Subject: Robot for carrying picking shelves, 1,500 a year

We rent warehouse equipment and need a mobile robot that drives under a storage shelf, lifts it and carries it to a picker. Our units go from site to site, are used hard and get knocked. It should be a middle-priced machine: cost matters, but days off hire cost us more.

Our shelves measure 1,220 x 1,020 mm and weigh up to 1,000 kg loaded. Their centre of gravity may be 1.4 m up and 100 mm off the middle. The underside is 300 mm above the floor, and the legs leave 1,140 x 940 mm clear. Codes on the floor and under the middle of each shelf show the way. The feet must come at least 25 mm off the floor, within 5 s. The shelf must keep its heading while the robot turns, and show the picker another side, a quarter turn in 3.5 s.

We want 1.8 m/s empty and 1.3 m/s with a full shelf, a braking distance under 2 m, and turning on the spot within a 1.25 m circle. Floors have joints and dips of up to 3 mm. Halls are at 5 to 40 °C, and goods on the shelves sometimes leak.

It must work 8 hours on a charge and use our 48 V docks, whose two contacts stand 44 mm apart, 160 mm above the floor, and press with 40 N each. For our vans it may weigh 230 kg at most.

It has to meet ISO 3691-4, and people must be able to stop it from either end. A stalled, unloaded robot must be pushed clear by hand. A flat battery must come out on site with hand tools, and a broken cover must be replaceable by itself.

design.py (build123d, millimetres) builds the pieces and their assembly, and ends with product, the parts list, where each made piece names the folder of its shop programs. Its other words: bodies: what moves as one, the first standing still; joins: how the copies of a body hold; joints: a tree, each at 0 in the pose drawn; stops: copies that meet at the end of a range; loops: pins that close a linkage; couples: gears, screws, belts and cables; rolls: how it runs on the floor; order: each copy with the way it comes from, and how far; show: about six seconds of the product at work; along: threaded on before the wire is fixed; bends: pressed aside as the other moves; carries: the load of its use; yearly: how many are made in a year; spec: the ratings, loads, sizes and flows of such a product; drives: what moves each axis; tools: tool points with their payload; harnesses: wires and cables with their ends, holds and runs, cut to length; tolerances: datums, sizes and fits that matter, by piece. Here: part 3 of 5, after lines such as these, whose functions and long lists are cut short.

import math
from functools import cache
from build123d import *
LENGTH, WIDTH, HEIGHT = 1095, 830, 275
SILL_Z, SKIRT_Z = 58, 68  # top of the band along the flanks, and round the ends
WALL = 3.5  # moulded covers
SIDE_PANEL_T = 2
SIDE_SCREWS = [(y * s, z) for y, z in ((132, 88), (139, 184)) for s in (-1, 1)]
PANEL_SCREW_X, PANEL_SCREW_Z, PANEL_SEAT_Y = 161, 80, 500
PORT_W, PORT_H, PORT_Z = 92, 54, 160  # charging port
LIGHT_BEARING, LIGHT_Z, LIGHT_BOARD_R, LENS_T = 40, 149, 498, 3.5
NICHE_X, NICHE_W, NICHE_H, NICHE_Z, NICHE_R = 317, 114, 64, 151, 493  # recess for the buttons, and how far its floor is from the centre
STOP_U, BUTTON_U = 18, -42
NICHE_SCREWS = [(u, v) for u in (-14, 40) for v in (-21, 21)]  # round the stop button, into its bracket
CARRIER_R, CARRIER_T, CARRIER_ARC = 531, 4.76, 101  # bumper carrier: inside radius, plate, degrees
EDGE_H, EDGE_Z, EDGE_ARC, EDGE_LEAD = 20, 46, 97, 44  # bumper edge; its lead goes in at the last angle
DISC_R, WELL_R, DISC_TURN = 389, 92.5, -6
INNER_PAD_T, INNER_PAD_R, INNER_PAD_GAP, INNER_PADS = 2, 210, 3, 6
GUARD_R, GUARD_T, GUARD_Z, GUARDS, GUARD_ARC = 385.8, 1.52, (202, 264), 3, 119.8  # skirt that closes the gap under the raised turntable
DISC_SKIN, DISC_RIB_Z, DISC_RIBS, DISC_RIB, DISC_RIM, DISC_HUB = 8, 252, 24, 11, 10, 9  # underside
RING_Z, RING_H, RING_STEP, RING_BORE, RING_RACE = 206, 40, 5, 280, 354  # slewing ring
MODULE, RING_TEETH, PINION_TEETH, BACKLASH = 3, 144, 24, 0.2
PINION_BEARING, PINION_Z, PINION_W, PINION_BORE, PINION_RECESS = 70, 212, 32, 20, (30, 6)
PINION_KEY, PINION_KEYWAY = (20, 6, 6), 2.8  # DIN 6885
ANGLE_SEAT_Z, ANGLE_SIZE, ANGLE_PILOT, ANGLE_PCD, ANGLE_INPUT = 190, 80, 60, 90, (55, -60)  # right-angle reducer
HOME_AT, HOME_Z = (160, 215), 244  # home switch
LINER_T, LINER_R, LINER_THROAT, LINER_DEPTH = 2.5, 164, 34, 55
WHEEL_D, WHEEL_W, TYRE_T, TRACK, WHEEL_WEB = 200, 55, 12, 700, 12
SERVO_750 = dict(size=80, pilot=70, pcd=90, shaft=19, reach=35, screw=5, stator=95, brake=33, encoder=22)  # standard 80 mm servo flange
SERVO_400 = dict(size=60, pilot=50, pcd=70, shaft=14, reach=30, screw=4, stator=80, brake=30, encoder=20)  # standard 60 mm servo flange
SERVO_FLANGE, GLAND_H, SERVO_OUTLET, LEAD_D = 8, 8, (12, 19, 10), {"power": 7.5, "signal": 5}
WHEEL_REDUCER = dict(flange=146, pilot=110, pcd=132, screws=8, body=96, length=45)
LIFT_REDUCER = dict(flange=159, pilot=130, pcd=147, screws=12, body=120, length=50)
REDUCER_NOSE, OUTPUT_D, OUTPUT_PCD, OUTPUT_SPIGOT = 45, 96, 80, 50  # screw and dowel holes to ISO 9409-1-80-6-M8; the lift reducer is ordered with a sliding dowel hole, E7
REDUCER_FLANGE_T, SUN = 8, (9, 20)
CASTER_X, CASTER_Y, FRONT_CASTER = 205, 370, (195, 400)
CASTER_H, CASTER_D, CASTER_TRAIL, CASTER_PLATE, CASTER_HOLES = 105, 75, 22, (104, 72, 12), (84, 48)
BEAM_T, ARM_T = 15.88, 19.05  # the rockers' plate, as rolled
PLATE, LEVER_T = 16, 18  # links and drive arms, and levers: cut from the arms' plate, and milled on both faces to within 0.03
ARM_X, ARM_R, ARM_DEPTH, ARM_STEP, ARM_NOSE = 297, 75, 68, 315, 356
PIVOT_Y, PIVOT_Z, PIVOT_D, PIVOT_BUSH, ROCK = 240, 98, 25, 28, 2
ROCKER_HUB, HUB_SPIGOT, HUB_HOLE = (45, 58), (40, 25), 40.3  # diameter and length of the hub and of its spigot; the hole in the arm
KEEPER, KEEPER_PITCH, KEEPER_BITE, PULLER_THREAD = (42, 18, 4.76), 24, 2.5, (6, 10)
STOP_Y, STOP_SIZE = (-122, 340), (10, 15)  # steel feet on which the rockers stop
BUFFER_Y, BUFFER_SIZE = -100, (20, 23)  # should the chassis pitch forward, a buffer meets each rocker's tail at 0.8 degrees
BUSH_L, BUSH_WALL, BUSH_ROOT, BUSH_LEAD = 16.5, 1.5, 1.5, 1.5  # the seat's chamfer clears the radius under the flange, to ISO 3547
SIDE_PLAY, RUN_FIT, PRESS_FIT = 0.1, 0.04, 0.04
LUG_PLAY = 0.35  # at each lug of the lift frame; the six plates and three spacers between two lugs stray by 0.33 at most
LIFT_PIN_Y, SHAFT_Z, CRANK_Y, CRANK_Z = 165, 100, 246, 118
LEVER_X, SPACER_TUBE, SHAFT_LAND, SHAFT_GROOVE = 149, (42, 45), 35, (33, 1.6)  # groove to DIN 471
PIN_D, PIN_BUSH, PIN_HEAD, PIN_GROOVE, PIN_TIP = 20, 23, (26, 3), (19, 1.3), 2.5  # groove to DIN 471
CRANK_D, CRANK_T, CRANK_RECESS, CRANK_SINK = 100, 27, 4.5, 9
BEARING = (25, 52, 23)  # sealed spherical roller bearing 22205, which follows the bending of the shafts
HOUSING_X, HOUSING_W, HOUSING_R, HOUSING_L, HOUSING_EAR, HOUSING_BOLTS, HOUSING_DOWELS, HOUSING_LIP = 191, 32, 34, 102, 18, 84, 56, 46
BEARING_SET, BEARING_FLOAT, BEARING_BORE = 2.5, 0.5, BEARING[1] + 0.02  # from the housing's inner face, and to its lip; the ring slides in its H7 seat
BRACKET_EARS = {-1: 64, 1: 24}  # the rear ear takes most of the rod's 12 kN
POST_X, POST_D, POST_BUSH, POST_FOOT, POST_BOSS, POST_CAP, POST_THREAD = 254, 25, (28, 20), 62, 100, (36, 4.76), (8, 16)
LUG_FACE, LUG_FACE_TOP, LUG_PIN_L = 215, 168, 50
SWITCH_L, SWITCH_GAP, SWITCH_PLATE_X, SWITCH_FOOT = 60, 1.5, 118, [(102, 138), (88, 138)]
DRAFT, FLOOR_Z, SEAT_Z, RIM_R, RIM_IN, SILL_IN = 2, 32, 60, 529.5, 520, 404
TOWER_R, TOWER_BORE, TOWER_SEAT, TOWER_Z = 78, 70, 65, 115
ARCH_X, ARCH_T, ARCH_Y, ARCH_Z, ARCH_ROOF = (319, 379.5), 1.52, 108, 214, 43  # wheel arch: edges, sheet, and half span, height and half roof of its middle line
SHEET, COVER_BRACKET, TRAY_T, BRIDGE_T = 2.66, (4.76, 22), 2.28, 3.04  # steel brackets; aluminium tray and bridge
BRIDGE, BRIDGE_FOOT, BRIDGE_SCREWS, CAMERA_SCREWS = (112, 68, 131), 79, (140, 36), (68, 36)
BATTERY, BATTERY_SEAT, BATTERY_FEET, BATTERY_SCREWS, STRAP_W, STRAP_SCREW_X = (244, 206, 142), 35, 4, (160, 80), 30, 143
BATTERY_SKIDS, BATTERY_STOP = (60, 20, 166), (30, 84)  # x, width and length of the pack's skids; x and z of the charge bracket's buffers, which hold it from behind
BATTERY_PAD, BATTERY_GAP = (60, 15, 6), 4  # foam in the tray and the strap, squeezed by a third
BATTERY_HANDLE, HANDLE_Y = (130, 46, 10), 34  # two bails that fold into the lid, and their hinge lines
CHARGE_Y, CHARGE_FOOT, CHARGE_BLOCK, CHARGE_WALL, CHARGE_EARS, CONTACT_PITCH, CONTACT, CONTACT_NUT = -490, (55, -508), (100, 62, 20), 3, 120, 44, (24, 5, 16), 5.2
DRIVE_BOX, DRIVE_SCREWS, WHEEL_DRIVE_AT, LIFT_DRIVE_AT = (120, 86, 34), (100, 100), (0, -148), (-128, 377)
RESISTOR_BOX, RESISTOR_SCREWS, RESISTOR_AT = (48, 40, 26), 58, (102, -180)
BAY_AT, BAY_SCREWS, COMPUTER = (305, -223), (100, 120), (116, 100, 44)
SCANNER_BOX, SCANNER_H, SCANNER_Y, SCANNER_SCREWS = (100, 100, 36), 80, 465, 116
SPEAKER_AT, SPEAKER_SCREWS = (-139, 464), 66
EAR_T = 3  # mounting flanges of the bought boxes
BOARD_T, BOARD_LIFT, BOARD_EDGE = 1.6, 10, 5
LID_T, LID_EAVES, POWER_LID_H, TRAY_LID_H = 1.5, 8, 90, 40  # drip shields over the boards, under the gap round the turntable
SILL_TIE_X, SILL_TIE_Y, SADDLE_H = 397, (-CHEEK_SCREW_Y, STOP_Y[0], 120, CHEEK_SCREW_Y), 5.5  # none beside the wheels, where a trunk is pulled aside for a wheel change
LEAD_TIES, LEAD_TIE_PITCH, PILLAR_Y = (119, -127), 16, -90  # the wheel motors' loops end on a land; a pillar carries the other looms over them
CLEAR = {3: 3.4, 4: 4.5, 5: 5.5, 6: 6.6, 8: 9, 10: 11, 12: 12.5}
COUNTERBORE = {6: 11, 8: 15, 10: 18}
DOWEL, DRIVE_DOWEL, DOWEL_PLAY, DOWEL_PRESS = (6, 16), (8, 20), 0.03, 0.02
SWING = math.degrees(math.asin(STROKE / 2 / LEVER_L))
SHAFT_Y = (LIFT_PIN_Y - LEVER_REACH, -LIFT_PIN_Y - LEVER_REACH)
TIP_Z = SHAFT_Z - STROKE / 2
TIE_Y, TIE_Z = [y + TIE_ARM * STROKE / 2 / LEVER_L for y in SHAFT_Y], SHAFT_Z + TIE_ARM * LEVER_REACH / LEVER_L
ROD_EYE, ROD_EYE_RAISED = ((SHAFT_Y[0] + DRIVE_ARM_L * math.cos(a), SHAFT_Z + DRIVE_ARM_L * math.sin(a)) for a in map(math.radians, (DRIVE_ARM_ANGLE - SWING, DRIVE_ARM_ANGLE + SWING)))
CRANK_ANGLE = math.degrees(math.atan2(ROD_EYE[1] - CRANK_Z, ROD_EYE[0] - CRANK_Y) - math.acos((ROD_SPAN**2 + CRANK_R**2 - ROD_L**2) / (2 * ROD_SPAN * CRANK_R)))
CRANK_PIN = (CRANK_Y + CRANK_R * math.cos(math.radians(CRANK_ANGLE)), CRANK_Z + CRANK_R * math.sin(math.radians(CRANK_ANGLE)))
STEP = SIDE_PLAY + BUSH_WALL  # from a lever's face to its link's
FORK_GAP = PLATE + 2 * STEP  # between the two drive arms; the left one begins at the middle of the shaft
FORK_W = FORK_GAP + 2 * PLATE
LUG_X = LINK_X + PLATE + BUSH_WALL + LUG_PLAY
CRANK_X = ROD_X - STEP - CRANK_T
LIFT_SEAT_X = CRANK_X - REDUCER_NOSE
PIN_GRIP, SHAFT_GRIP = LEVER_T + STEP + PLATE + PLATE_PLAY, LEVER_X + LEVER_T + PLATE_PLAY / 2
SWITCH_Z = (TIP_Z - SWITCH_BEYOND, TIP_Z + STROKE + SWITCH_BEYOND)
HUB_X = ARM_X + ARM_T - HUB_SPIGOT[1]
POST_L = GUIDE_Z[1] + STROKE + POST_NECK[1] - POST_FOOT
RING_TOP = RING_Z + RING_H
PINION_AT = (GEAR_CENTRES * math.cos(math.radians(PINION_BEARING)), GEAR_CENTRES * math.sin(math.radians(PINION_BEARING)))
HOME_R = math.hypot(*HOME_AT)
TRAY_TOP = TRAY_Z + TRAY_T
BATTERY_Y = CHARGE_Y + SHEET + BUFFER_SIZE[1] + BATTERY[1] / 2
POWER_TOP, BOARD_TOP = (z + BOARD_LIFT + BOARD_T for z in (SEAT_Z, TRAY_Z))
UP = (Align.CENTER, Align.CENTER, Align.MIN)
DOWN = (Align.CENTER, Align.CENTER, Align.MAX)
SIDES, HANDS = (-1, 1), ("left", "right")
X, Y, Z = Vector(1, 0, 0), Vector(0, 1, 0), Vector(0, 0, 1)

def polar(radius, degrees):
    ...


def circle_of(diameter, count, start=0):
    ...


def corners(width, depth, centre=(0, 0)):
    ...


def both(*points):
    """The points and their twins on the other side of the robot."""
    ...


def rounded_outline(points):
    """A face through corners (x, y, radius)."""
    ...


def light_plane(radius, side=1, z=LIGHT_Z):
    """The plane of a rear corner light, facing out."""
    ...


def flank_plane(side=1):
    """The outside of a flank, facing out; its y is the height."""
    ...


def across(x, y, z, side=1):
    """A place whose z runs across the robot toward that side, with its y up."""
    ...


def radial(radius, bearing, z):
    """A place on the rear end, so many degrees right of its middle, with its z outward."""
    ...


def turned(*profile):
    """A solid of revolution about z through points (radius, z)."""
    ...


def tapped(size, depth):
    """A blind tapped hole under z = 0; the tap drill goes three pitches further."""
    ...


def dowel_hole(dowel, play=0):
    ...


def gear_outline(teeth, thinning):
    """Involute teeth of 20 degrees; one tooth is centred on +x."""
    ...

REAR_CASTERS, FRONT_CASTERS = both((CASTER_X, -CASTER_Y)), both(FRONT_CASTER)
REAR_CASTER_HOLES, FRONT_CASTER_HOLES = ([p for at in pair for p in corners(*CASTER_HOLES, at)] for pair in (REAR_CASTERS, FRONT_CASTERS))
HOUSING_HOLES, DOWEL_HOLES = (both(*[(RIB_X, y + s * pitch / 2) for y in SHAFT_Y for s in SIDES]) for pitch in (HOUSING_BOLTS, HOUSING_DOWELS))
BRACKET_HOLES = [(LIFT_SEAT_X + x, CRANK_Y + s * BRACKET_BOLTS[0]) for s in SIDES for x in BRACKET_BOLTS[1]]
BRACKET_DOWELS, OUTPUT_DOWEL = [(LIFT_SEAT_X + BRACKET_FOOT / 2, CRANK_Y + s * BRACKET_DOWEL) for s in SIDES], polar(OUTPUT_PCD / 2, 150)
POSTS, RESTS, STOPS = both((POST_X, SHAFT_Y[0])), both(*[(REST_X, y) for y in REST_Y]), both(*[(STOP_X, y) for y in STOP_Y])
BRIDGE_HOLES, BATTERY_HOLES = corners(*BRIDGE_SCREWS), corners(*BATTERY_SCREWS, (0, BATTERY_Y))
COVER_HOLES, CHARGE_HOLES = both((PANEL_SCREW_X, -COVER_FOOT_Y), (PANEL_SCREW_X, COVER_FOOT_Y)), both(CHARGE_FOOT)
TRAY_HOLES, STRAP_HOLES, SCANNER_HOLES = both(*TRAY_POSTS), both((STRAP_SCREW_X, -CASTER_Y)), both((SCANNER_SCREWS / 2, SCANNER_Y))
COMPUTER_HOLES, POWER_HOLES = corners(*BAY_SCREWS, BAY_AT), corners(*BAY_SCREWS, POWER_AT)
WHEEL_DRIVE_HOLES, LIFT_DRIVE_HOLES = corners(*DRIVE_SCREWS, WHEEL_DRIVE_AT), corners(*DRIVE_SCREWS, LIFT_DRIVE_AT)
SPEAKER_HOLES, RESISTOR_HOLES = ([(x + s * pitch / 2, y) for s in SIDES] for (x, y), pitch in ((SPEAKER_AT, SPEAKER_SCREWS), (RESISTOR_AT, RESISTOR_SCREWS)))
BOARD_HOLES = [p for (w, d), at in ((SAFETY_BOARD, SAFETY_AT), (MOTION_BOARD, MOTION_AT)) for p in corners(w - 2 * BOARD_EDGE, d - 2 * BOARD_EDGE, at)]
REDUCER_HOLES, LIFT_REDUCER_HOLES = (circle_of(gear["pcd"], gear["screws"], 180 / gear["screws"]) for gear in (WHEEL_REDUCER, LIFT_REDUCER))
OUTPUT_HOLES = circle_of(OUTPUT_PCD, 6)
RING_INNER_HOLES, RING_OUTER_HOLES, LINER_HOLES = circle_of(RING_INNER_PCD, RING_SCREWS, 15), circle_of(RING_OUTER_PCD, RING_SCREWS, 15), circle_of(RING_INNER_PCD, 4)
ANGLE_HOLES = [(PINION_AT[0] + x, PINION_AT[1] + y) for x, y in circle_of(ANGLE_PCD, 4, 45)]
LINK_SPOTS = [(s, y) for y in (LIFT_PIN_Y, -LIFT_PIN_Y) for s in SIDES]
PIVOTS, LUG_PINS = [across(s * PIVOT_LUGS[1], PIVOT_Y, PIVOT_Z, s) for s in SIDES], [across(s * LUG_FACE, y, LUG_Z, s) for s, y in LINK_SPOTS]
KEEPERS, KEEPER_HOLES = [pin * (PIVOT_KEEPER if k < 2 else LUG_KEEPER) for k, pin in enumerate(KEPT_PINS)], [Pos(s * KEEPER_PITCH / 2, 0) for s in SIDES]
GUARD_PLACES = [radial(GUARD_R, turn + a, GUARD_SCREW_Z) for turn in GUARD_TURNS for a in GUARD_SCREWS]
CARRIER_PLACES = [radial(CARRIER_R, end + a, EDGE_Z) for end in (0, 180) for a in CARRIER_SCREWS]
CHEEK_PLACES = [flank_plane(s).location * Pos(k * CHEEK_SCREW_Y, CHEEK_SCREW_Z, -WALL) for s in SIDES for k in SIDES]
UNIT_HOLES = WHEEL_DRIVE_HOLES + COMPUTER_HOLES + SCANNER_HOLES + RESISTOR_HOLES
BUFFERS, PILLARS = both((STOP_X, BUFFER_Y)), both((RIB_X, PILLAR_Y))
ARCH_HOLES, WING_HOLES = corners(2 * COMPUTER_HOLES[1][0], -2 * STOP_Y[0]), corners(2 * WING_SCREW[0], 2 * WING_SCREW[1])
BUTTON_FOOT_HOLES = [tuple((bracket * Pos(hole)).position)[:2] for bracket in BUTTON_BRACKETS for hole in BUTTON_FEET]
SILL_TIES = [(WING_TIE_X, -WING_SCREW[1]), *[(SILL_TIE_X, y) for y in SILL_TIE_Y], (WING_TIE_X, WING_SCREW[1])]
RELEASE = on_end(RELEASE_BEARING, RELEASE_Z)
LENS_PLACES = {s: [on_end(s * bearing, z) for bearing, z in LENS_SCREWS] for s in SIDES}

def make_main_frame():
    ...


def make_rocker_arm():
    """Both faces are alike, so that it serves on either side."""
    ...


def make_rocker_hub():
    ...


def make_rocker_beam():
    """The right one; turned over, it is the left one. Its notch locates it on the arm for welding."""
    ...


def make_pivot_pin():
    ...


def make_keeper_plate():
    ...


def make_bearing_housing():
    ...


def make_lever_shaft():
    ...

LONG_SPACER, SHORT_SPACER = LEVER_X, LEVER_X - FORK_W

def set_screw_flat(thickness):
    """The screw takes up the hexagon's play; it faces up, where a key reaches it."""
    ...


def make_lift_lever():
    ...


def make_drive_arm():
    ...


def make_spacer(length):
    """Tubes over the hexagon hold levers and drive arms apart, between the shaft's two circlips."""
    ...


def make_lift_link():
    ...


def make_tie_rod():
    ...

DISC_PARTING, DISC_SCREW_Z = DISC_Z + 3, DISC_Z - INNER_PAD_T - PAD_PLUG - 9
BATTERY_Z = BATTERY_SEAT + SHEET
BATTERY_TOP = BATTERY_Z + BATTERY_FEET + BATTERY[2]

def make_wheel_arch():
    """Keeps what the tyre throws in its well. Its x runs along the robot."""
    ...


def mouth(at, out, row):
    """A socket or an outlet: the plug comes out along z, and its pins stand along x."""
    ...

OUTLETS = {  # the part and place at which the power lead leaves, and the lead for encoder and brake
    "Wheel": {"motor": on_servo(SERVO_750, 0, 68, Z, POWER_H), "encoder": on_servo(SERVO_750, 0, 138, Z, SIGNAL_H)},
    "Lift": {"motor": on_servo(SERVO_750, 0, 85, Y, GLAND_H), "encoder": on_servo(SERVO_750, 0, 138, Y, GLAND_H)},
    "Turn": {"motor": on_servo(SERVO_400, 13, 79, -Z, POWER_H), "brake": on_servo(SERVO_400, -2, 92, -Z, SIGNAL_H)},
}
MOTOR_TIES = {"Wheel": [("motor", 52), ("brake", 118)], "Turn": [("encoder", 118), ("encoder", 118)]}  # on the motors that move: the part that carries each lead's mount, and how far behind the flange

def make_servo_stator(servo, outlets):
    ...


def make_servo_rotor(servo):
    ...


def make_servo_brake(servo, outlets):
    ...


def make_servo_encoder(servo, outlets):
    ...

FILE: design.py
def reducer_output(gap=0.0):
    r, spigot = OUTPUT_D / 2 + gap, OUTPUT_SPIGOT / 2 - 0.01
    sun = [(0, -gap)] if gap else [(0, SUN[1] + 0.3), (SUN[0] + 0.3, SUN[1] + 0.3), (SUN[0] + 0.3, 0)]
    return turned(*sun, (r - 8, -gap), (r - 8, 14 + gap), (r - 14, 14 + gap), (r - 14, 24 - gap), (r, 24 - gap), (r, REDUCER_NOSE), (spigot, REDUCER_NOSE), (spigot, REDUCER_NOSE + 4), (0, REDUCER_NOSE + 4))


def reducer_input(servo, length, gap=0.0):
    """Hub and sun shaft, from the motor's face; in a straight reducer the sun reaches into the planet carrier."""
    hub, top, sun = servo["shaft"] / 2 + 6 + gap, servo["reach"] + 3 + gap, SUN[0] + gap
    tip = length + (SUN[1] if servo is SERVO_750 else 30 * gap - 0.3)
    return turned((0, 7 - gap), (hub, 7 - gap), (hub, top), (sun, top), (sun, tip), (0, tip))


def motor_socket(servo, length):
    """What a reducer's housing leaves free for its input hub, and for the motor's pilot, shaft and screws."""
    hub = reducer_input(servo, length, 0.1)
    with BuildPart() as socket:
        add(hub)
        Cylinder(servo["pilot"] / 2, 4, align=UP)
        Cylinder(servo["shaft"] / 2 + 3, 8, align=UP)
        with Locations(*[Pos(x, y) * Rot(180, 0, 0) for x, y in circle_of(servo["pcd"], 4, 45)]):
            add(tapped(servo["screw"], 10))
    return socket.part


def make_reducer_housing(gear, holes):
    length = gear["length"]
    output, socket = reducer_output(0.1), motor_socket(SERVO_750, length)
    with BuildPart() as housing:
        Cylinder(gear["pilot"] / 2 - 0.01, REDUCER_NOSE - 7, align=UP)
        chamfer(housing.edges().group_by(Axis.Z)[-1], 1)
        Cylinder(gear["flange"] / 2, REDUCER_FLANGE_T, align=DOWN)
        Cylinder(gear["body"] / 2, length - 14, align=DOWN)
        with BuildSketch(Plane.XY.offset(-length)):
            RectangleRounded(SERVO_750["size"], SERVO_750["size"], 6)
        extrude(amount=14)
        with Locations(*holes):
            Hole(CLEAR[6] / 2)
        add([output, Pos(0, 0, -length) * socket], mode=Mode.SUBTRACT)
    return housing.part


def make_reducer_output(play=0):
    blank = reducer_output()
    with BuildPart() as output:
        add(blank)
        with Locations(*[(x, y, REDUCER_NOSE) for x, y in OUTPUT_HOLES]):
            add(tapped(8, 16), mode=Mode.SUBTRACT)
        with Locations((*OUTPUT_DOWEL, REDUCER_NOSE)):
            add(dowel_hole(DRIVE_DOWEL, play), mode=Mode.SUBTRACT)
    return output.part


def make_reducer_input(servo, length):
    blank = reducer_input(servo, length)
    with BuildPart() as hub:
        add(blank)
        with BuildSketch():
            Circle(servo["shaft"] / 2)
            Rectangle(servo["shaft"] / 2 + 2.3, 5, align=(Align.MIN, Align.CENTER))
        extrude(amount=servo["reach"] + 1, mode=Mode.SUBTRACT)
    return hub.part


ANGLE_MOTOR = across(ANGLE_INPUT[0], 0, ANGLE_INPUT[1], -1)
ANGLE_REACH = ANGLE_INPUT[0] - 20
PINION_SHOULDER = PINION_Z - ANGLE_SEAT_Z
ANGLE_TIP = PINION_SHOULDER + PINION_W - PINION_RECESS[1] - 0.5

KEY_PLACE = Pos(PINION_BORE / 2 - 3.5, 0, (PINION_SHOULDER + ANGLE_TIP) / 2) * Rot(0, 90, 0)


def angle_shaft(gap=0.0):
    r = PINION_BORE / 2 - 0.005
    return turned((0, -76 - gap), (20 + gap, -76 - gap), (20 + gap, gap - 10), (14 + gap, gap - 10), (14 + gap, PINION_SHOULDER), (r, PINION_SHOULDER), (r, ANGLE_TIP - 0.5), (r - 0.5, ANGLE_TIP), (0, ANGLE_TIP))


def make_angle_housing():
    shaft, socket = angle_shaft(0.1), motor_socket(SERVO_400, ANGLE_REACH)
    with BuildPart() as housing:
        with BuildSketch():
            RectangleRounded(ANGLE_SIZE, ANGLE_SIZE, 8)
        extrude(amount=-18)
        Cylinder(ANGLE_SIZE / 2 - 2, 36 - ANGLE_INPUT[1], align=DOWN)
        Cylinder(ANGLE_PILOT / 2 - 0.01, 6, align=UP)
        with BuildSketch(Plane(ANGLE_MOTOR)):
            RectangleRounded(SERVO_400["size"], SERVO_400["size"], 6)
        extrude(amount=ANGLE_INPUT[0])
        with Locations(*circle_of(ANGLE_PCD, 4, 45)):
            add(tapped(6, 14), mode=Mode.SUBTRACT)
        add([shaft, ANGLE_MOTOR * socket], mode=Mode.SUBTRACT)
    return housing.part


def make_parallel_key():
    with BuildPart() as key:
        with BuildSketch():
            SlotOverall(*PINION_KEY[:2])
        extrude(amount=PINION_KEY[2])
    return key.part


def make_angle_output():
    blank, key = angle_shaft(), make_parallel_key()
    with BuildPart() as shaft:
        add(blank)
        add([KEY_PLACE * key, Pos(0, 0, ANGLE_TIP) * tapped(8, 17)], mode=Mode.SUBTRACT)
    return shaft.part


RIM_Z = TRACK / 2 - ARM_X - REDUCER_NOSE - WHEEL_W / 2  # the tyre's inner face, from the hub's seat


def make_wheel_hub():
    r, spigot, outside = WHEEL_D / 2 - TYRE_T, OUTPUT_SPIGOT / 2, RIM_Z + WHEEL_W
    section = turned((spigot + 0.5, 0), (r - 10, 0), (r - 7, RIM_Z), (r, RIM_Z), (r, outside), (r - 7, outside), (r - 10, WHEEL_WEB), (spigot, WHEEL_WEB), (spigot, 0.5))
    with BuildPart() as hub:
        add(section)
        with Locations(*OUTPUT_HOLES):
            Hole(CLEAR[8] / 2)
    return hub.part


def make_tyre():
    with BuildPart() as tyre:
        with Locations((0, 0, RIM_Z)):
            Cylinder(WHEEL_D / 2, WHEEL_W, align=UP)
        fillet(tyre.edges().filter_by(GeomType.CIRCLE), 4)
        Hole(WHEEL_D / 2 - TYRE_T)
    return tyre.part


CASTER_AXLE = across(0, -CASTER_TRAIL, CASTER_D / 2 - CASTER_H)


def kingpin(gap=0.0):
    top = -CASTER_PLATE[2]
    return turned((0, top), (18 + gap, top), (18 + gap, top - 5 + gap), (26 + gap, top - 5 + gap), (26 + gap, top - 10 - gap), (0, top - 10 - gap))


def make_caster_plate():
    pin = kingpin()
    with BuildPart() as plate:
        with BuildSketch():
            RectangleRounded(*CASTER_PLATE[:2], 10)
            with Locations(*corners(*CASTER_HOLES)):
                Circle(10 / 2, mode=Mode.SUBTRACT)
        extrude(amount=-CASTER_PLATE[2])
        add(pin)
    return plate.part


def make_caster_fork():
    race = kingpin(0.1)
    with BuildPart() as fork:
        with Locations((0, 0, -CASTER_PLATE[2] - 0.2)):
            Cylinder(35, 15, align=DOWN)
        with BuildSketch(Plane(CASTER_AXLE)):
            Circle(17)
            Polygon((-17, 0), (14, -9), (CASTER_TRAIL + 30, 42), (CASTER_TRAIL - 30, 42), align=None)
            Circle(7.55, mode=Mode.SUBTRACT)
        extrude(amount=8, both=True)
        add(race, mode=Mode.SUBTRACT)
    return fork.part


def make_caster_wheel():
    with BuildPart() as twin:
        with Locations((0, 0, -19.2), (0, 0, 19.2)):
            Cylinder(CASTER_D / 2, 22)
        fillet(twin.edges().filter_by(GeomType.CIRCLE), 4)
        Cylinder(7.5, 62)
    return twin.part


def raceway(gap=0.0):
    """The balls of the slewing ring, as one band."""
    r, z, half = RING_RACE / 2 - 1, RING_H / 2, 8 + gap
    return turned((r - half, z), (r, z - half), (r + half, z), (r, z + half))


def make_ring_inner():
    balls, top = raceway(), RING_H - RING_STEP
    with BuildPart() as race:
        Cylinder(RING_RACE / 2 - 2, top, align=UP)
        Hole(RING_BORE / 2)
        add(balls)
        with Locations(*[(x, y, top) for x, y in RING_INNER_HOLES]):
            CounterBoreHole(CLEAR[8] / 2, COUNTERBORE[8] / 2, 10)
        with Locations(*[(x, y, top) for x, y in LINER_HOLES]):
            add(tapped(4, 10), mode=Mode.SUBTRACT)
        with Locations(across(-RING_BORE / 2 - 1, 0, RING_H / 2)):  # grease nipple
            Cylinder(4, 6, align=UP)
            Cylinder(3, 13, align=UP)
    return race.part


def make_ring_gear():
    teeth, groove = gear_outline(RING_TEETH, BACKLASH / 2), raceway(0.07)
    with BuildPart() as race:
        with Locations((0, 0, RING_STEP)):
            Cylinder(INNER_PAD_R, RING_H - RING_STEP, align=UP)
        Hole(RING_RACE / 2)
        add(groove, mode=Mode.SUBTRACT)
        with Locations(*[(x, y, RING_H) for x, y in RING_OUTER_HOLES]):
            add(tapped(8, 18), mode=Mode.SUBTRACT)
        with BuildSketch(Plane.XY.offset(PINION_Z + 1 - RING_Z)):
            add(teeth)
            Circle(INNER_PAD_R, mode=Mode.SUBTRACT)
        extrude(amount=PINION_W - 2)
    return race.part


SOCKETS = {"JST XH 2": (8, 6.4, 6), "JST XH 3": (10.5, 6.4, 6), "JST XH 4": (13, 6.4, 6), "JST XA 6": (18, 7.1, 6), "JST XH 10": (28, 6.4, 6), "MR60": (19.6, 8.6, 9), "XT60": (16, 8.8, 9), "XT90": (21.6, 10.6, 11), "SB50": (36, 16.6, 16), "USB-A": (13, 6, 13), "USB-C": (12.6, 7, 7)}
ENCODER_SOCKET, MOTOR_SOCKET = ({s: (kind, mouth((s * DRIVE_BOX[0] / 2, y, 20), X * s, Y)) for s in SIDES} for kind, y in (("JST XA 6", -29), ("MR60", -4)))
SUPPLY_SOCKET, CHOPPER_SOCKET, CAN_SOCKET, SAFETY_SOCKET, BRAKE_SOCKET = (
    (kind, mouth((x, y, DRIVE_BOX[2]), Z, Y)) for kind, x, y in (("XT90", -33, 24), ("XT60", -51, 24), ("JST XH 4", 32, 28), ("JST XH 10", 50, 26), ("JST XH 2", 50, 0))
)
USB_SOCKETS = [("USB-A", mouth((x, COMPUTER[1] / 2, 32), Y, X)) for x in (-26, -46)]
BUS_SOCKET, TRUNK_SOCKET = ("JST XH 4", mouth((-46, COMPUTER[1] / 2, 14), Y, X)), ("JST XH 4", mouth((COMPUTER[0] / 2, -8, 28), X, Z))
PACK_SOCKET = ("JST XH 3", mouth((-10, -COMPUTER[1] / 2, 32), -Y, X))
AERIALS = [(45, -30, COMPUTER[2]), (45, 30, COMPUTER[2])]
PACK_OUT = ("SB50", mouth((-BATTERY[0] / 2, 60, 108), -X, Y))
PACK_CHARGE, PACK_BUS, PACK_WAKE = ((kind, mouth((BATTERY[0] / 2, y, z), X, Z)) for kind, y, z in (("SB50", -48, 118), ("JST XH 3", 52, 105), ("JST XH 2", 28, 130)))
SCANNER_OUTLET, RESISTOR_OUTLET = mouth((25, -SCANNER_BOX[1] / 2 - GLAND_H, 20), -Y, X), mouth((8, 0, RESISTOR_BOX[2] + GLAND_H), Z, Y)
CAMERA_SOCKET = ("USB-C", mouth((0, -28, 18), -Y, X))
SPEAKER_BOX = (54, 32, 22)


def recesses(*sockets):
    with BuildPart() as hollows:
        for kind, place in sockets:
            with Locations(place):
                Box(*SOCKETS[kind], align=DOWN)
                if kind in ("XT60", "XT90", "SB50"):  # two power contacts, and a wall between them
                    width, height, depth = SOCKETS[kind]
                    Box(1.2, height, depth, align=DOWN, mode=Mode.SUBTRACT)
                    with Locations(*both((width / 4, 0, -depth))):
                        Cylinder(height / 5, 0.6 * depth, align=UP, mode=Mode.SUBTRACT)
    return hollows.part


def flanged_box(size, holes, screw, sockets=(), fins=0):
    """A case on a mounting plate."""
    xs, ys = zip(*holes)
    with BuildPart() as case:
        with BuildSketch():
            RectangleRounded(max(size[0], 2 * max(xs) + 10), max(size[1], 2 * max(ys) + 10), 4)
            with Locations(*holes):
                Circle(CLEAR[screw] / 2, mode=Mode.SUBTRACT)
        extrude(amount=EAR_T)
        with BuildSketch():
            RectangleRounded(*size[:2], 4)
        extrude(amount=size[2])
        if sockets:
            add(recesses(*sockets), mode=Mode.SUBTRACT)
        if fins:
            with Locations((0, 0, size[2])), GridLocations(6, 0, fins, 1):
                Box(3, size[1], 8, mode=Mode.SUBTRACT)
    return case.part


def make_servo_drive():
    return flanged_box(DRIVE_BOX, corners(*DRIVE_SCREWS), 4, [*ENCODER_SOCKET.values(), *MOTOR_SOCKET.values(), SUPPLY_SOCKET, CHOPPER_SOCKET, CAN_SOCKET, SAFETY_SOCKET, BRAKE_SOCKET], 7)


def make_brake_resistor():
    case = flanged_box(RESISTOR_BOX, both((RESISTOR_SCREWS / 2, 0)), 4)
    with BuildPart() as resistor:
        add(case)
        with Locations(RESISTOR_OUTLET):
            Cylinder(6, GLAND_H, align=DOWN)
    return resistor.part


def make_computer():
    case = flanged_box(COMPUTER, corners(*BAY_SCREWS), 4, [*USB_SOCKETS, BUS_SOCKET, TRUNK_SOCKET, PACK_SOCKET], 12)
    with BuildPart() as computer:
        add(case)
        with Locations(*AERIALS):  # SMA jacks
            Cylinder(6.35 / 2, 8, align=UP)
    return computer.part


def make_antenna():
    return turned((6.35 / 2, 0), (5, 0), (5, 20), (3.5, 88), (2, 90), (0, 90), (0, 9), (6.35 / 2, 9))


def make_speaker():
    case = flanged_box(SPEAKER_BOX, both((SPEAKER_SCREWS / 2, 0)), 4)
    with BuildPart() as speaker:
        add(case)
        with Locations((0, 0, SPEAKER_BOX[2])), GridLocations(5, 5, 8, 4):
            Hole(1.5, 2)
    return speaker.part


def make_scanner():
    """Its scan plane lies 50 above its foot."""
    base = flanged_box(SCANNER_BOX, both((SCANNER_SCREWS / 2, 0)), 4)
    with BuildPart() as scanner:
        add(base)
        with Locations((0, 0, SCANNER_BOX[2])):
            Cone(36, 43, SCANNER_H - SCANNER_BOX[2], align=UP)
        fillet(scanner.edges().group_by(Axis.Z)[-1], 3)
        with Locations(SCANNER_OUTLET):
            Cylinder(6, GLAND_H, align=DOWN)
    return scanner.part


CAMERA_CLEAR, CAMERA_TAPPED = corners(*CAMERA_SCREWS)[::2], corners(*CAMERA_SCREWS)[1::2]


def make_camera():
    with BuildPart() as camera:
        with BuildSketch():
            RectangleRounded(CAMERA_SCREWS[0] + 10, 56, 5)
            for diameter, places in ((CLEAR[4], CAMERA_CLEAR), (4, CAMERA_TAPPED)):
                with Locations(*places):
                    Circle(diameter / 2, mode=Mode.SUBTRACT)
        extrude(amount=2 * EAR_T)
        with BuildSketch():
            RectangleRounded(56, 56, 8)
        extrude(amount=32)
        Cylinder(28, 48, align=UP)  # ring light round the lens
        with Locations((0, 0, 48)):
            Cone(9, 14, 6, align=DOWN, mode=Mode.SUBTRACT)
            with PolarLocations(21, 12):
                Hole(2.5, 1)
        add(recesses(CAMERA_SOCKET), mode=Mode.SUBTRACT)
    return camera.part


def make_battery():
    with BuildPart() as battery:
        with BuildSketch(Plane.XY.offset(BATTERY_FEET)):
            RectangleRounded(*BATTERY[:2], 14)
        extrude(amount=BATTERY[2])
        fillet(battery.edges().group_by(Axis.Z)[-1], 4)
        with Locations(*both((BATTERY_SKIDS[0], 0))):
            Box(*BATTERY_SKIDS[1:], BATTERY_FEET, align=UP)
        width, reach, bar = BATTERY_HANDLE
        lid = Plane.XY.offset(BATTERY_FEET + BATTERY[2] - bar - 1)
        with BuildSketch(lid):  # wells, with room for the fingers
            with PolarLocations(HANDLE_Y, 2, 90):
                RectangleRounded(reach + 12, width + 6, 3, align=(Align.MIN, Align.CENTER))
        extrude(amount=bar + 1, mode=Mode.SUBTRACT)
        with BuildSketch(lid):
            RectangleRounded(width, 2 * (HANDLE_Y + reach), 16)
            RectangleRounded(width - 2 * bar, 2 * (HANDLE_Y + reach - bar), 6, mode=Mode.SUBTRACT)
        extrude(amount=bar)
        add(recesses(PACK_OUT, PACK_CHARGE, PACK_BUS, PACK_WAKE), mode=Mode.SUBTRACT)
    return battery.part


def make_proximity_switch():
    return turned((0, 0), (5.3, 0), (6, -0.7), (6, 10 - SWITCH_L), (4.5, 10 - SWITCH_L), (4.5, -SWITCH_L), (0, -SWITCH_L))


def make_bumper_edge():
    back, half = CARRIER_R + CARRIER_T, EDGE_H / 2
    with BuildPart() as edge:
        with BuildSketch(Plane.XZ.rotated((0, 0, -90 - EDGE_ARC / 2))) as section:
            Polygon((back, EDGE_Z - half), (LENGTH / 2, EDGE_Z - half + 2), (LENGTH / 2, EDGE_Z + half - 2), (back, EDGE_Z + half), align=None)
            fillet(section.vertices().group_by(Axis.X)[-1], 7)
        revolve(axis=Axis.Z, revolution_arc=EDGE_ARC)
        for side in SIDES:  # its ends run out in ramps
            with Locations(radial(back + 2.5, side * EDGE_ARC / 2, EDGE_Z) * Rot(0, side * 24, 0)):
                Box(70, 30, 20, align=UP, mode=Mode.SUBTRACT)
    return edge.part


# ---- Stop button and push button, to their data sheets
STOP_D, STOP_COLLAR, STOP_HEAD, STOP_RISE, STOP_TRAVEL, STOP_NUT = 22, (29.5, 11), (30, 19), 39, 5, (29, 6)
STOP_NECK, STOP_DEEP, STOP_BLOCK, NUT_SEAT = 13, 47, (10, 38), 2
BUTTON_D, BUTTON_HEAD, BUTTON_CAP, BUTTON_TRAVEL, BUTTON_THREAD, BUTTON_DEEP, BUTTON_TAB, BUTTON_TAB_PITCH = 19, (22, 2), 14.5, 2.5, 16, 30, 7, 4.75


def make_stop_body():
    with BuildPart() as body:
        Cylinder(STOP_COLLAR[0] / 2, STOP_COLLAR[1], align=UP)
        fillet(body.edges().group_by(Axis.Z)[-1], 1.2)
        Cylinder(STOP_D / 2, STOP_NECK, align=DOWN)
        with Locations((0, 0, STOP_COLLAR[1])):
            Cylinder(0.41 * STOP_D + 0.15, 2 * STOP_TRAVEL + 2, mode=Mode.SUBTRACT)
    return body.part


def make_stop_head():
    d, height = STOP_HEAD
    with BuildPart() as head:
        with Locations((0, 0, STOP_RISE)):
            Cylinder(d / 2, height, align=DOWN)
        fillet(head.edges().group_by(Axis.Z)[-1], height / 2)
        fillet(head.edges().group_by(Axis.Z)[0], 1.5)
        with Locations((0, 0, STOP_COLLAR[1] - 0.8)):
            Cylinder(0.41 * STOP_D, STOP_RISE - STOP_COLLAR[1] - 2, align=UP)
        with BuildSketch(Plane.XY.offset(STOP_RISE)):  # arrows that show the way to turn
            for a in (0, 120, 240):
                SlotArc(CenterArc((0, 0), 0.19 * d, a, 60), 0.035 * d)
                with Locations(polar(0.19 * d, a)):
                    RegularPolygon(0.07 * d, 3, rotation=a + 30)
        extrude(amount=-0.7, mode=Mode.SUBTRACT)
    return head.part


def make_stop_nut():
    d, height = STOP_NUT
    with BuildPart() as nut:
        with Locations((0, 0, -NUT_SEAT - height / 2)):
            Cylinder(d / 2, height)
            with PolarLocations(d / 2, 12):
                Cylinder(0.05 * d, height, mode=Mode.SUBTRACT)
        Hole(STOP_D / 2)
    return nut.part


def make_stop_contacts():
    width, length = STOP_BLOCK
    with BuildPart() as contacts:
        with Locations((0, 0, -STOP_NECK)):
            Box(STOP_COLLAR[0], STOP_COLLAR[0], 6, align=DOWN)
        fillet(contacts.edges().filter_by(Axis.Z), 2)
        with Locations((0, 0, -STOP_DEEP)):
            with GridLocations(width, 0, 2, 1):
                Box(width - 0.3, length, STOP_DEEP - STOP_NECK - 6, align=UP)
            with GridLocations(width, length, 2, 2), Locations((0, 0, 8)):  # the wires go in at the blocks' ends
                Box(4.5, 12, 4.5, mode=Mode.SUBTRACT)
            with GridLocations(width, length - 10, 2, 2):  # sunk terminal screws
                Cylinder(3.25, 6, mode=Mode.SUBTRACT)
                with Locations((0, 0, 1)):
                    Cylinder(2.75, 2.4, align=UP)
                    Box(5.5, 1, 1.6, mode=Mode.SUBTRACT)
    return contacts.part


def make_button_body():
    with BuildPart() as body:
        Cylinder(BUTTON_HEAD[0] / 2, BUTTON_HEAD[1], align=UP)
        chamfer(body.edges().sort_by(Axis.Z)[-1], 0.8)
        Cylinder(BUTTON_D / 2, BUTTON_THREAD, align=DOWN)
        Cylinder(BUTTON_D / 2 - 1, BUTTON_DEEP, align=DOWN)
        with Locations((0, 0, -BUTTON_DEEP)), GridLocations(BUTTON_TAB_PITCH, 0, 3, 1):
            Box(0.5, 2.8, BUTTON_TAB, align=DOWN)
            with Locations(Pos(0, 0, 2 - BUTTON_TAB) * Rot(0, 90, 0)):
                Cylinder(0.6, 1, mode=Mode.SUBTRACT)
        with Locations((0, 0, -0.6 - BUTTON_TRAVEL)):
            Cylinder(BUTTON_CAP / 2 + 0.1, 9, align=UP, mode=Mode.SUBTRACT)
    return body.part


def make_button_cap():
    with BuildPart() as cap:
        with Locations((0, 0, -0.5)):
            Cylinder(BUTTON_CAP / 2, 2.8, align=UP)
        fillet(cap.edges().sort_by(Axis.Z)[-1], 0.25)
    return cap.part


def make_button_nut():
    with BuildPart() as nut:
        with BuildSketch(Plane.XY.offset(-NUT_SEAT)):
            RegularPolygon(BUTTON_HEAD[0] / 2, 6, major_radius=False)
            Circle(BUTTON_D / 2 + 0.04, mode=Mode.SUBTRACT)
        extrude(amount=-3)
    return nut.part


# ---- Standard parts
HEADS = {  # diameter, height and key
    "ISO4762": {3: (5.5, 3, 2.5), 4: (7, 4, 3), 5: (8.5, 5, 4), 6: (10, 6, 5), 8: (13, 8, 6), 10: (16, 10, 8)},
    "ISO7380": {3: (5.7, 1.65, 2), 4: (7.6, 2.2, 2.5), 5: (9.5, 2.75, 3), 8: (14, 4.4, 5)},
    "ISO10642": {5: (11.2, 3.1, 3)},
    "ISO4026": {6: (6, 0, 3)},
}


@cache
def make_screw(name):
    standard, size = name.split(" M")
    d, length = map(int, size.split("x"))
    across_head, high, key = HEADS[standard][d]
    r, rim = d / 2, across_head / 2
    head = {
        "ISO4762": [(r, 0), (rim, 0), (rim, 0.9 * high), (0.9 * rim, high), (0, high)],
        "ISO7380": [(r, 0), (rim, 0), (rim, 0.15 * high), (0.9 * rim, 0.4 * high), (0.45 * rim, high), (0, high)],
        "ISO10642": [(r, -high), (rim, 0), (0, 0)],
        "ISO4026": [(r, 0), (0, 0)],
    }[standard]
    blank = turned((0, -length), (0.8 * r, -length), (r, 0.2 * r - length), *head)
    with BuildPart() as screw:
        add(blank)
        with BuildSketch(Plane.XY.offset(head[-1][1])):
            RegularPolygon(key / 2, 6, major_radius=False)
        extrude(amount=-0.6 * key, mode=Mode.SUBTRACT)
    return screw.part


def make_tapping_screw():
    blank = turned((0, -9.5), (0.3, -9.5), (1.45, -7.2), (1.45, 0), (2.75, 0), (2.75, 1.4), (1.8, 2.4), (0, 2.4))
    with BuildPart() as screw:
        add(blank)
        with Locations((0, 0, 2.4)), PolarLocations(0, 2, angular_range=180):
            Box(3, 0.7, 2.6, mode=Mode.SUBTRACT)
    return screw.part


def make_nut(size, flats, height):
    with BuildPart() as nut:
        with BuildSketch():
            RegularPolygon(flats / 2, 6, major_radius=False)
            Circle(size / 2, mode=Mode.SUBTRACT)
        extrude(amount=height)
    return nut.part


def make_sleeve(bore, outside, length):
    with BuildPart() as sleeve:
        Cylinder(outside / 2, length, align=UP)
        Hole(bore / 2)
    return sleeve.part


def make_flanged_bush(bore):
    r, end = bore / 2, BUSH_WALL - BUSH_L
    back = r + BUSH_WALL
    section = rounded_outline([(r, end, 0), (back - 0.2, end, 0), (back, end + 0.6, 0), (back, 0, BUSH_ROOT), (r + 5, 0, 0), (r + 5, BUSH_WALL, 0), (r, BUSH_WALL, BUSH_ROOT + BUSH_WALL)])
    with BuildPart() as bush:
        with BuildSketch(Plane.XZ):
            add(section)
        revolve(axis=Axis.Z)
    return bush.part


def make_circlip(groove, back, lug, hole):
    """To DIN 471: its width at the back and at the lugs, and the holes for the pliers."""
    inner, eye = groove[0] / 2, 1.8 + hole
    with BuildPart() as ring:
        with BuildSketch():
            with Locations((0, back / 5)):
                Circle(inner + 0.8 * back)
            with Locations(*both((eye, -inner - lug))):
                Rectangle(2 * hole, lug + 2, align=(Align.CENTER, Align.MIN))
            Circle(inner + lug, mode=Mode.INTERSECT)
            Circle(inner, mode=Mode.SUBTRACT)
            Rectangle(3.6, 2 * inner, align=(Align.CENTER, Align.MAX), mode=Mode.SUBTRACT)
            with Locations(*both((eye, -math.sqrt((inner + lug / 2) ** 2 - eye**2)))):
                Circle(hole / 2, mode=Mode.SUBTRACT)
        extrude(amount=groove[1] - 0.1)
    return ring.part


def make_stop_foot():
    with BuildPart() as foot:
        Cylinder(STOP_SIZE[0] / 2, STOP_SIZE[1], align=UP)
        chamfer(foot.edges().group_by(Axis.Z)[-1], 0.5)
        with BuildSketch():
            RegularPolygon(13 / 2, 6, major_radius=False)
        extrude(amount=STOP_SIZE[1] / 2)
        Cylinder(8 / 2, 13, align=DOWN)
    return foot.part


def make_dowel(diameter, length):
    r = diameter / 2
    return turned((0, 0), (r - 0.6, 0), (r, 0.6), (r, length - 0.6), (r - 0.6, length), (0, length))


def make_buffer(size, stud, reach):
    with BuildPart() as buffer:
        Cylinder(size[0] / 2, size[1], align=UP)
        fillet(buffer.edges().group_by(Axis.Z)[-1], 1.5)
        Cylinder(stud / 2, reach, align=DOWN)
    return buffer.part


def make_battery_pad():
    with BuildPart() as pad:
        Box(*BATTERY_PAD, align=DOWN)
    return pad.part


def make_standoff(size, flats, length, stud):
    with BuildPart() as standoff:
        with BuildSketch():
            RegularPolygon(flats / 2, 6, major_radius=False)
        extrude(amount=length)
        Cylinder(size / 2, stud, align=DOWN)
        with Locations((0, 0, length)):
            Hole(size / 2, stud + 1)
    return standoff.part


def make_clinch_nut():
    return turned((2, -0.9), (2.7, -0.9), (2.7, 0), (3.95, 0), (3.95, 2), (2, 2))


def make_tie_mount():
    """The cable lies along x, over its saddle."""
    with BuildPart() as mount:
        Box(20, 14, 1.5, align=UP)
        Box(10, 6, SADDLE_H, align=UP)
        with Locations((0, 0, 1.5)):
            Box(5, 8, 2.2, align=UP, mode=Mode.SUBTRACT)
    return mount.part


# ---- Places
def on(points, z, *frames):
    """The points at a height, in each of the frames."""
    return [frame * Pos(x, y, z) for frame in frames or [Location()] for x, y in points]


def under(points, z, *frames):
    return [place * FLIP for place in on(points, z, *frames)]


FLIP, ENDS = Rot(180, 0, 0), [Location(), Rot(0, 0, 180)]  # rear, then front
WHEEL_SEATS = [across(s * ARM_X, 0, WHEEL_D / 2, s) for s in SIDES]
WHEEL_MOTORS = [place * Pos(0, 0, -WHEEL_REDUCER["length"]) * Rot(0, 0, 90 * s) for s, place in zip(SIDES, WHEEL_SEATS)]
HUBS = [across(s * HUB_X, PIVOT_Y, PIVOT_Z, s) for s in SIDES]
PIVOT_BUSHES = [hub * face for hub in HUBS for face in (FLIP, Pos(0, 0, ROCKER_HUB[1]))]
CASTERS = on(REAR_CASTERS + FRONT_CASTERS, CASTER_H)
LIFT_SEAT = across(LIFT_SEAT_X, CRANK_Y, CRANK_Z)
LIFT_MOTOR, CRANK = LIFT_SEAT * Pos(0, 0, -LIFT_REDUCER["length"]), LIFT_SEAT * Rot(0, 0, CRANK_ANGLE)
SHAFTS = [across(0, y, SHAFT_Z) * Rot(0, 0, -SWING) for y in SHAFT_Y]
LEVERS = [shaft * Pos(0, 0, x) for shaft in SHAFTS for x in (-LEVER_X - LEVER_T, LEVER_X)]
DRIVE_ARMS = [SHAFTS[0] * Pos(0, 0, x) for x in (0, PLATE + FORK_GAP)]
SHAFT_CLIPS = [shaft * flip * Pos(0, 0, SHAFT_GRIP + 0.05) for shaft in SHAFTS for flip in (FLIP, Location())]
HOUSINGS = [across(s * HOUSING_X, y, SHAFT_Z, s) for y in SHAFT_Y for s in SIDES]
PINS = (  # under each head: lever tips, tie arms and crank
    [across(s * LEVER_X, y, TIP_Z, -s) for s, y in LINK_SPOTS]
    + [across(s * (LEVER_X + LEVER_T), y, TIE_Z, s) for y in TIE_Y for s in SIDES]
    + [across(CRANK_X + CRANK_T - LEVER_T, *CRANK_PIN, -1)]
)
BUSHES = [pin * Pos(0, 0, -depth - STEP) for pins, depth in ((PINS, LEVER_T), ([across(FORK_W, *ROD_EYE)], PLATE), (LUG_PINS, LUG_FACE - LUG_X + LUG_PLAY - SIDE_PLAY)) for pin in pins]
ANGLE_SEAT = Pos(*PINION_AT, ANGLE_SEAT_Z)
TURN_MOTOR = ANGLE_SEAT * ANGLE_MOTOR
PINION = ANGLE_SEAT * Rot(0, 0, PINION_BEARING + 180 + 180 / PINION_TEETH + (PINION_BEARING - DISC_TURN) * RING_TEETH / PINION_TEETH)
DISC = Rot(0, 0, DISC_TURN)
SWITCH_TIP_X = LEVER_X - PIN_HEAD[1] - SWITCH_GAP
SWITCHES = [across(SWITCH_TIP_X, LIFT_PIN_Y, z) for z in SWITCH_Z] + [Pos(*HOME_AT, HOME_Z)]
SWITCH_NUTS = [across(SWITCH_PLATE_X + s * SHEET / 2, LIFT_PIN_Y, z, s) for s in SIDES for z in SWITCH_Z] + [Pos(*HOME_AT, RING_Z)]
CAMERAS = [Pos(0, 0, BRIDGE[2]), Pos(0, 0, BRIDGE[2] - BRIDGE_T) * Rot(0, 180, 0)]
DRIVES = [Pos(*WHEEL_DRIVE_AT, SEAT_Z) * Rot(0, 0, 180), Pos(*LIFT_DRIVE_AT, TRAY_TOP)]
PACK, PC, SCANNER, SPEAKER = Pos(0, BATTERY_Y, BATTERY_Z), Pos(*BAY_AT, SEAT_Z), Pos(0, SCANNER_Y, SEAT_Z), Pos(*SPEAKER_AT, TRAY_TOP)
RESISTOR = Pos(*RESISTOR_AT, SEAT_Z)
BATTERY_PADS = (  # on the pack's faces: one for the tray's lip, and four for the strap
    [mouth((0, BATTERY_Y + BATTERY[1] / 2, BATTERY_SEAT + 17), Y, X)]
    + [mouth((s * BATTERY[0] / 2, -CASTER_Y, BATTERY_TOP - 36), X * s, Z) for s in SIDES] + on(both((60, -CASTER_Y)), BATTERY_TOP)
)
BATTERY_STOPS = [mouth((x, CHARGE_Y + SHEET, z), Y, X) for x, z in both(BATTERY_STOP)]
PORT = radial(-CHARGE_Y, 0, PORT_Z)
CONTACTS, LUG_SEAT = on(both((CONTACT_PITCH / 2, 0)), CHARGE_WALL, PORT), -CHARGE_WALL - CONTACT_NUT
LENSES = {s: [end * light_plane(LIGHT_BOARD_R, s).location for end in ENDS] for s in SIDES}
LIGHT_BOARDS = [lens * Pos(0, 0, -BOARD_T) * Rot(0, 0, turn) for s, turn in ((1, 0), (-1, 180)) for lens in LENSES[s]]
NICHES = [end * light_plane(NICHE_R, z=NICHE_Z).location for end in ENDS]
STOP_BUTTONS, BUTTONS = ([floor * Pos(u, 0) * Rot(0, 0, 90) for floor in NICHES] for u in (STOP_U, BUTTON_U))
BUTTONS += [ENDS[1] * RELEASE]
BUTTON_NUTS = BUTTONS[:2] + [BUTTONS[2] * Pos(0, 0, -0.15)]  # the corners of the third bear on a hollow wall
FLANKS = [flank_plane(s).location for s in SIDES]
SCREWS = {  # standard, and the places
    "Rear caster screw": ("ISO4762 M10x20", on(REAR_CASTER_HOLES, TOWER_Z)),
    "Front caster screw": ("ISO4762 M10x30", on(FRONT_CASTER_HOLES, CASTER_H + BEAM_T + 2)),
    "Keeper screw": ("ISO4762 M6x16", [keeper * hole * Pos(0, 0, KEEPER[2]) for keeper in KEEPERS for hole in KEEPER_HOLES]),
    "Reducer screw": ("ISO4762 M6x20", under(REDUCER_HOLES, -REDUCER_FLANGE_T, *WHEEL_SEATS) + under(LIFT_REDUCER_HOLES, -REDUCER_FLANGE_T, LIFT_SEAT)),
    "Motor screw": ("ISO4762 M5x16", under(circle_of(SERVO_750["pcd"], 4, 45), -SERVO_FLANGE, *WHEEL_MOTORS, LIFT_MOTOR)),
    "Wheel screw": ("ISO4762 M8x25", on(OUTPUT_HOLES, REDUCER_NOSE + WHEEL_WEB, *WHEEL_SEATS)),
    "Housing screw": ("ISO4762 M8x35", on(HOUSING_HOLES, SEAT_Z + HOUSING_EAR)),
    "Lever set screw": ("ISO4026 M6x16", [place * set_screw_flat(thickness) * Pos(0, 0, 16) for places, thickness in ((LEVERS, LEVER_T), (DRIVE_ARMS, PLATE)) for place in places]),
    "Long bracket screw": ("ISO4762 M10x80", on(BRACKET_HOLES[:2], SEAT_Z + BRACKET_EARS[-1])),
    "Bracket screw": ("ISO4762 M10x40", on(BRACKET_HOLES[2:], SEAT_Z + BRACKET_EARS[1])),

    "Crank screw": ("ISO4762 M8x30", on(OUTPUT_HOLES[1:], REDUCER_NOSE + CRANK_T - CRANK_SINK, CRANK)),
    "Post screw": ("ISO7380 M8x16", on(POSTS, POST_FOOT + POST_L + POST_CAP[1])),
    "Angle reducer screw": ("ISO4762 M6x20", on(ANGLE_HOLES, RING_Z - 7)),
    "Turn motor screw": ("ISO4762 M4x16", under(circle_of(SERVO_400["pcd"], 4, 45), -SERVO_FLANGE, TURN_MOTOR)),
    "Pinion screw": ("ISO7380 M8x16", [PINION * Pos(0, 0, ANGLE_TIP + 2.5)]),
    "Ring screw": ("ISO4762 M8x40", on(RING_INNER_HOLES, RING_TOP - RING_STEP - 10)),
    "Turntable screw": ("ISO4762 M8x20", on(RING_OUTER_HOLES, DISC_SCREW_Z, DISC)),
    "Home target screw": ("ISO4762 M6x10", [DISC * Pos(HOME_R, 0, DISC_RIB_Z) * FLIP]),
    "Skirt screw": ("ISO7380 M3x8", [DISC * place * Pos(0, 0, GUARD_T) for place in GUARD_PLACES]),
    "Liner screw": ("ISO7380 M4x10", on(LINER_HOLES, RING_TOP - RING_STEP + LINER_T)),
    "Bridge screw": ("ISO7380 M5x12", on(BRIDGE_HOLES, SEAT_Z + BRIDGE_T)),
    "Camera screw": ("ISO4762 M4x16", on(CAMERA_CLEAR, 2 * EAR_T, *CAMERAS)),
    "Foot screw": ("ISO7380 M5x12", on(BATTERY_HOLES, BATTERY_Z) + on(CHARGE_HOLES + SWITCH_FOOT, SEAT_Z + SHEET)),
    "Cover bracket screw": ("ISO4762 M5x14", on(COVER_HOLES, SEAT_Z + COVER_BRACKET[0])),
    "Strap screw": ("ISO4762 M6x12", on(STRAP_HOLES, TOWER_Z + SHEET)),
    "Charge block screw": ("ISO7380 M4x8", on(both((CHARGE_EARS / 2, 0)), CHARGE_WALL, PORT)),
    "Unit screw": ("ISO4762 M4x10", on(UNIT_HOLES, SEAT_Z + EAR_T)),
    "Tray unit screw": ("ISO4762 M4x8", on(LIFT_DRIVE_HOLES + SPEAKER_HOLES, TRAY_TOP + EAR_T)),
    "Tray screw": ("ISO4762 M6x12", on(TRAY_HOLES, TRAY_TOP)),
    "Shield screw": ("ISO7380 M3x6", on(POWER_HOLES, POWER_TOP + POWER_LID_H + LID_T) + on(BOARD_HOLES, BOARD_TOP + TRAY_LID_H + LID_T)),
    "Arch screw": ("ISO7380 M5x10", on(ARCH_HOLES, SEAT_Z + ARCH_T)),
    "Carrier screw": ("ISO10642 M5x16", [place * Pos(0, 0, CARRIER_T - 0.1) for place in CARRIER_PLACES]),
    "Panel screw": ("ISO7380 M4x8", on(both((PANEL_SCREW_X, PANEL_SCREW_Z)), 0, *[radial(PANEL_SEAT_Y, end, 0) for end in (0, 180)])),
    "Niche screw": ("ISO7380 M4x8", on(NICHE_SCREWS, 0, *NICHES)),
    "Lens screw": ("ISO7380 M3x12", [turn * place * Pos(0, 0, LENS_T) for s in (1, -1) for turn in ENDS for place in LENS_PLACES[s]]),
    "Wing screw": ("ISO7380 M5x12", on(WING_HOLES, SEAT_Z + WALL)),
    "Button bracket screw": ("ISO7380 M5x14", on(BUTTON_FOOT_HOLES, SEAT_Z + COVER_BRACKET[0])),
    "Side panel screw": ("ISO7380 M3x10", on(SIDE_SCREWS, SIDE_PANEL_T, *FLANKS)),
    "Shell screw": ("ISO7380 M5x12", [place * Pos(0, 0, WALL) for place in CHEEK_PLACES]),
}
TRAY_TIES = {  # x, y and the bearing of the cable
    "tray corner": (-222, 314, 20), "tray left": (-222, 414, 70), "behind drive": (-105, 440, 0), "speaker tie": (10, 478, 0), "tray front": (135, 456, 0), "tray right": (222, 400, 115),
    "turn power 1": (222, 344, 0), "turn power 2": (128, 346, 0), "turn power 3": (40, 366, 0), "home tie": (222, 312, 0),
    "turn signal 1": (222, 328, 0), "turn signal 2": (128, 330, 0), "turn signal 3": (40, 342, 0),
}
MOVING_MOTORS = [*[(f"{hand.title()} wheel", "Wheel", k, SERVO_750, WHEEL_MOTORS[k - 1]) for k, hand in enumerate(HANDS, 1)], ("Turn", "Turn", 1, SERVO_400, TURN_MOTOR)]
TIES = {  # cable tie mounts: where each is stuck, and on what
    **{f"{hand} sill {k}": (Pos(s * x, y, SILL_Z) * Rot(0, 0, 90), "Main frame-1") for hand, s, first in (("left", -1, 3), ("right", 1, 1)) for k, (x, y) in enumerate(SILL_TIES, 1) if k >= first},
    **{f"{hand} pillar": (Pos(x, y, TOWER_Z), "Main frame-1") for hand, (x, y) in zip(HANDS, PILLARS)},
    **{f"{hand} {name}": (Pos(s * LEAD_TIES[0], LEAD_TIES[1] + k * LEAD_TIE_PITCH / 2, SILL_Z) * Rot(0, 0, 10 * s), "Main frame-1") for hand, s in zip(HANDS, SIDES) for name, k in (("power", -1), ("signal", 1))},
    "wheel drive": (DRIVES[0] * Pos(40, -28, DRIVE_BOX[2]) * Rot(0, 0, -15), "Servo drive-1"),
    "tower": (Pos(CASTER_X, -312, TOWER_Z), "Main frame-1"),
    **{name: (Pos(x, y, TRAY_TOP) * Rot(0, 0, bearing), "Electronics tray-1") for name, (x, y, bearing) in TRAY_TIES.items()},
    "charge tie": (mouth((58, CHARGE_Y + SHEET, 112), Y, X), "Charge bracket-1"),
    **{f"{name} {lead} outlet": (frame * mouth((outlet.position.X, servo["size"] / 2, -z), Y, Z), f"{axis} {part}-{k}")
       for name, axis, k, servo, frame in MOVING_MOTORS for lead, outlet, (part, z) in zip(LEAD_D, OUTLETS[axis].values(), MOTOR_TIES[axis])},
    "motor tie": (TURN_MOTOR * mouth((-13, SERVO_400["size"] / 2, -70), Y, Z), "Turn motor-1"),
}


def at(places, piece, lift=0):
    return [place * Pos(0, 0, lift) * piece for place in places]


def screws(name):
    return at(SCREWS[name][1], make_screw(SCREWS[name][0]))


if __name__ == "__main__":
    servo_rotor = make_servo_rotor(SERVO_750)
    assembly = Compound(children=[
        Location() * make_main_frame(),  # Main frame-1
        *at([across(-ARM_X - ARM_T, 0, 0), across(ARM_X, 0, 0)], make_rocker_arm()),  # Rocker arm
        *at([Pos(0, 0, CASTER_H + BEAM_T) * Rot(0, 180, 0), Pos(0, 0, CASTER_H)], make_rocker_beam()),  # Rocker beam
        *at(HUBS, make_rocker_hub()),  # Rocker hub
        *at(PIVOT_BUSHES, make_flanged_bush(PIVOT_D)),  # Pivot bush
        *at(PIVOTS, make_pivot_pin()),  # Pivot pin
        *at(KEEPERS, make_keeper_plate()),  # Keeper plate
        *at(on(STOPS, SEAT_Z), make_stop_foot()),  # Rocker stop
        *at(on(BUFFERS, SEAT_Z), make_buffer(BUFFER_SIZE, 6, 18)),  # Rocker buffer
        *at(CASTERS, make_caster_plate()),  # Caster plate
        *at(on(FRONT_CASTER_HOLES, CASTER_H + BEAM_T), make_sleeve(10.5, 20, 2)),  # Caster washer
        *at(CASTERS, make_caster_fork()),  # Caster fork
        *at([caster * CASTER_AXLE for caster in CASTERS], make_caster_wheel()),  # Caster wheel
        *at(WHEEL_SEATS, make_reducer_housing(WHEEL_REDUCER, REDUCER_HOLES)),  # Wheel reducer
        *at(WHEEL_SEATS, make_reducer_output()),  # Wheel reducer output
        *at(WHEEL_MOTORS, make_reducer_input(SERVO_750, WHEEL_REDUCER["length"])),  # Wheel reducer input
        *at(WHEEL_MOTORS, make_servo_stator(SERVO_750, OUTLETS["Wheel"])),  # Wheel motor
        *at(WHEEL_MOTORS, servo_rotor),  # Wheel rotor
        *at(WHEEL_MOTORS, make_servo_brake(SERVO_750, OUTLETS["Wheel"])),  # Wheel brake
        *at(WHEEL_MOTORS, make_servo_encoder(SERVO_750, OUTLETS["Wheel"])),  # Wheel encoder
        *at(WHEEL_SEATS, make_wheel_hub(), REDUCER_NOSE),  # Wheel hub
        *at(WHEEL_SEATS, make_tyre(), REDUCER_NOSE),  # Tyre
        *at([Rot(0, 0, -90 * s) for s in SIDES], make_wheel_arch()),  # Wheel arch
        *at(on(DOWEL_HOLES, SEAT_Z - DOWEL[1] / 2), make_dowel(*DOWEL)),  # Dowel
        *at(on(BRACKET_DOWELS, SEAT_Z) + on([OUTPUT_DOWEL], REDUCER_NOSE, CRANK), make_dowel(*DRIVE_DOWEL), -DRIVE_DOWEL[1] / 2),  # Drive dowel
        *at(HOUSINGS, make_bearing_housing()),  # Bearing housing
        *at(HOUSINGS, make_sleeve(34.2, *BEARING[1:]), BEARING_SET),  # Bearing outer ring
        *at(HOUSINGS, make_sleeve(BEARING[0], 33.6, BEARING[2]), BEARING_SET),  # Bearing inner ring
        *at(SHAFTS, make_lever_shaft()),  # Lever shaft
        *at(LEVERS, make_lift_lever()),  # Lift lever
        *at(DRIVE_ARMS, make_drive_arm()),  # Drive arm
        *at([shaft * Pos(0, 0, -LEVER_X) for shaft in SHAFTS] + SHAFTS[1:], make_spacer(LONG_SPACER)),  # Long spacer
        SHAFTS[0] * Pos(0, 0, FORK_W) * make_spacer(SHORT_SPACER),  # Short spacer-1
        SHAFTS[0] * Pos(0, 0, PLATE) * make_spacer(FORK_GAP),  # Fork spacer-1
        *at(SHAFT_CLIPS, make_circlip(SHAFT_GROOVE, 3.9, 5.6, 2.5)),  # Shaft circlip
        *at([bush * Pos(0, 0, -PLATE) * Rot(0, 0, 90) for bush in BUSHES[:4]], make_lift_link()),  # Lift link
        *at([bush * Pos(0, 0, -PLATE) * Rot(0, 0, turn) for bush, turn in zip(BUSHES[4:6], (0, 180))], make_tie_rod()),  # Tie rod
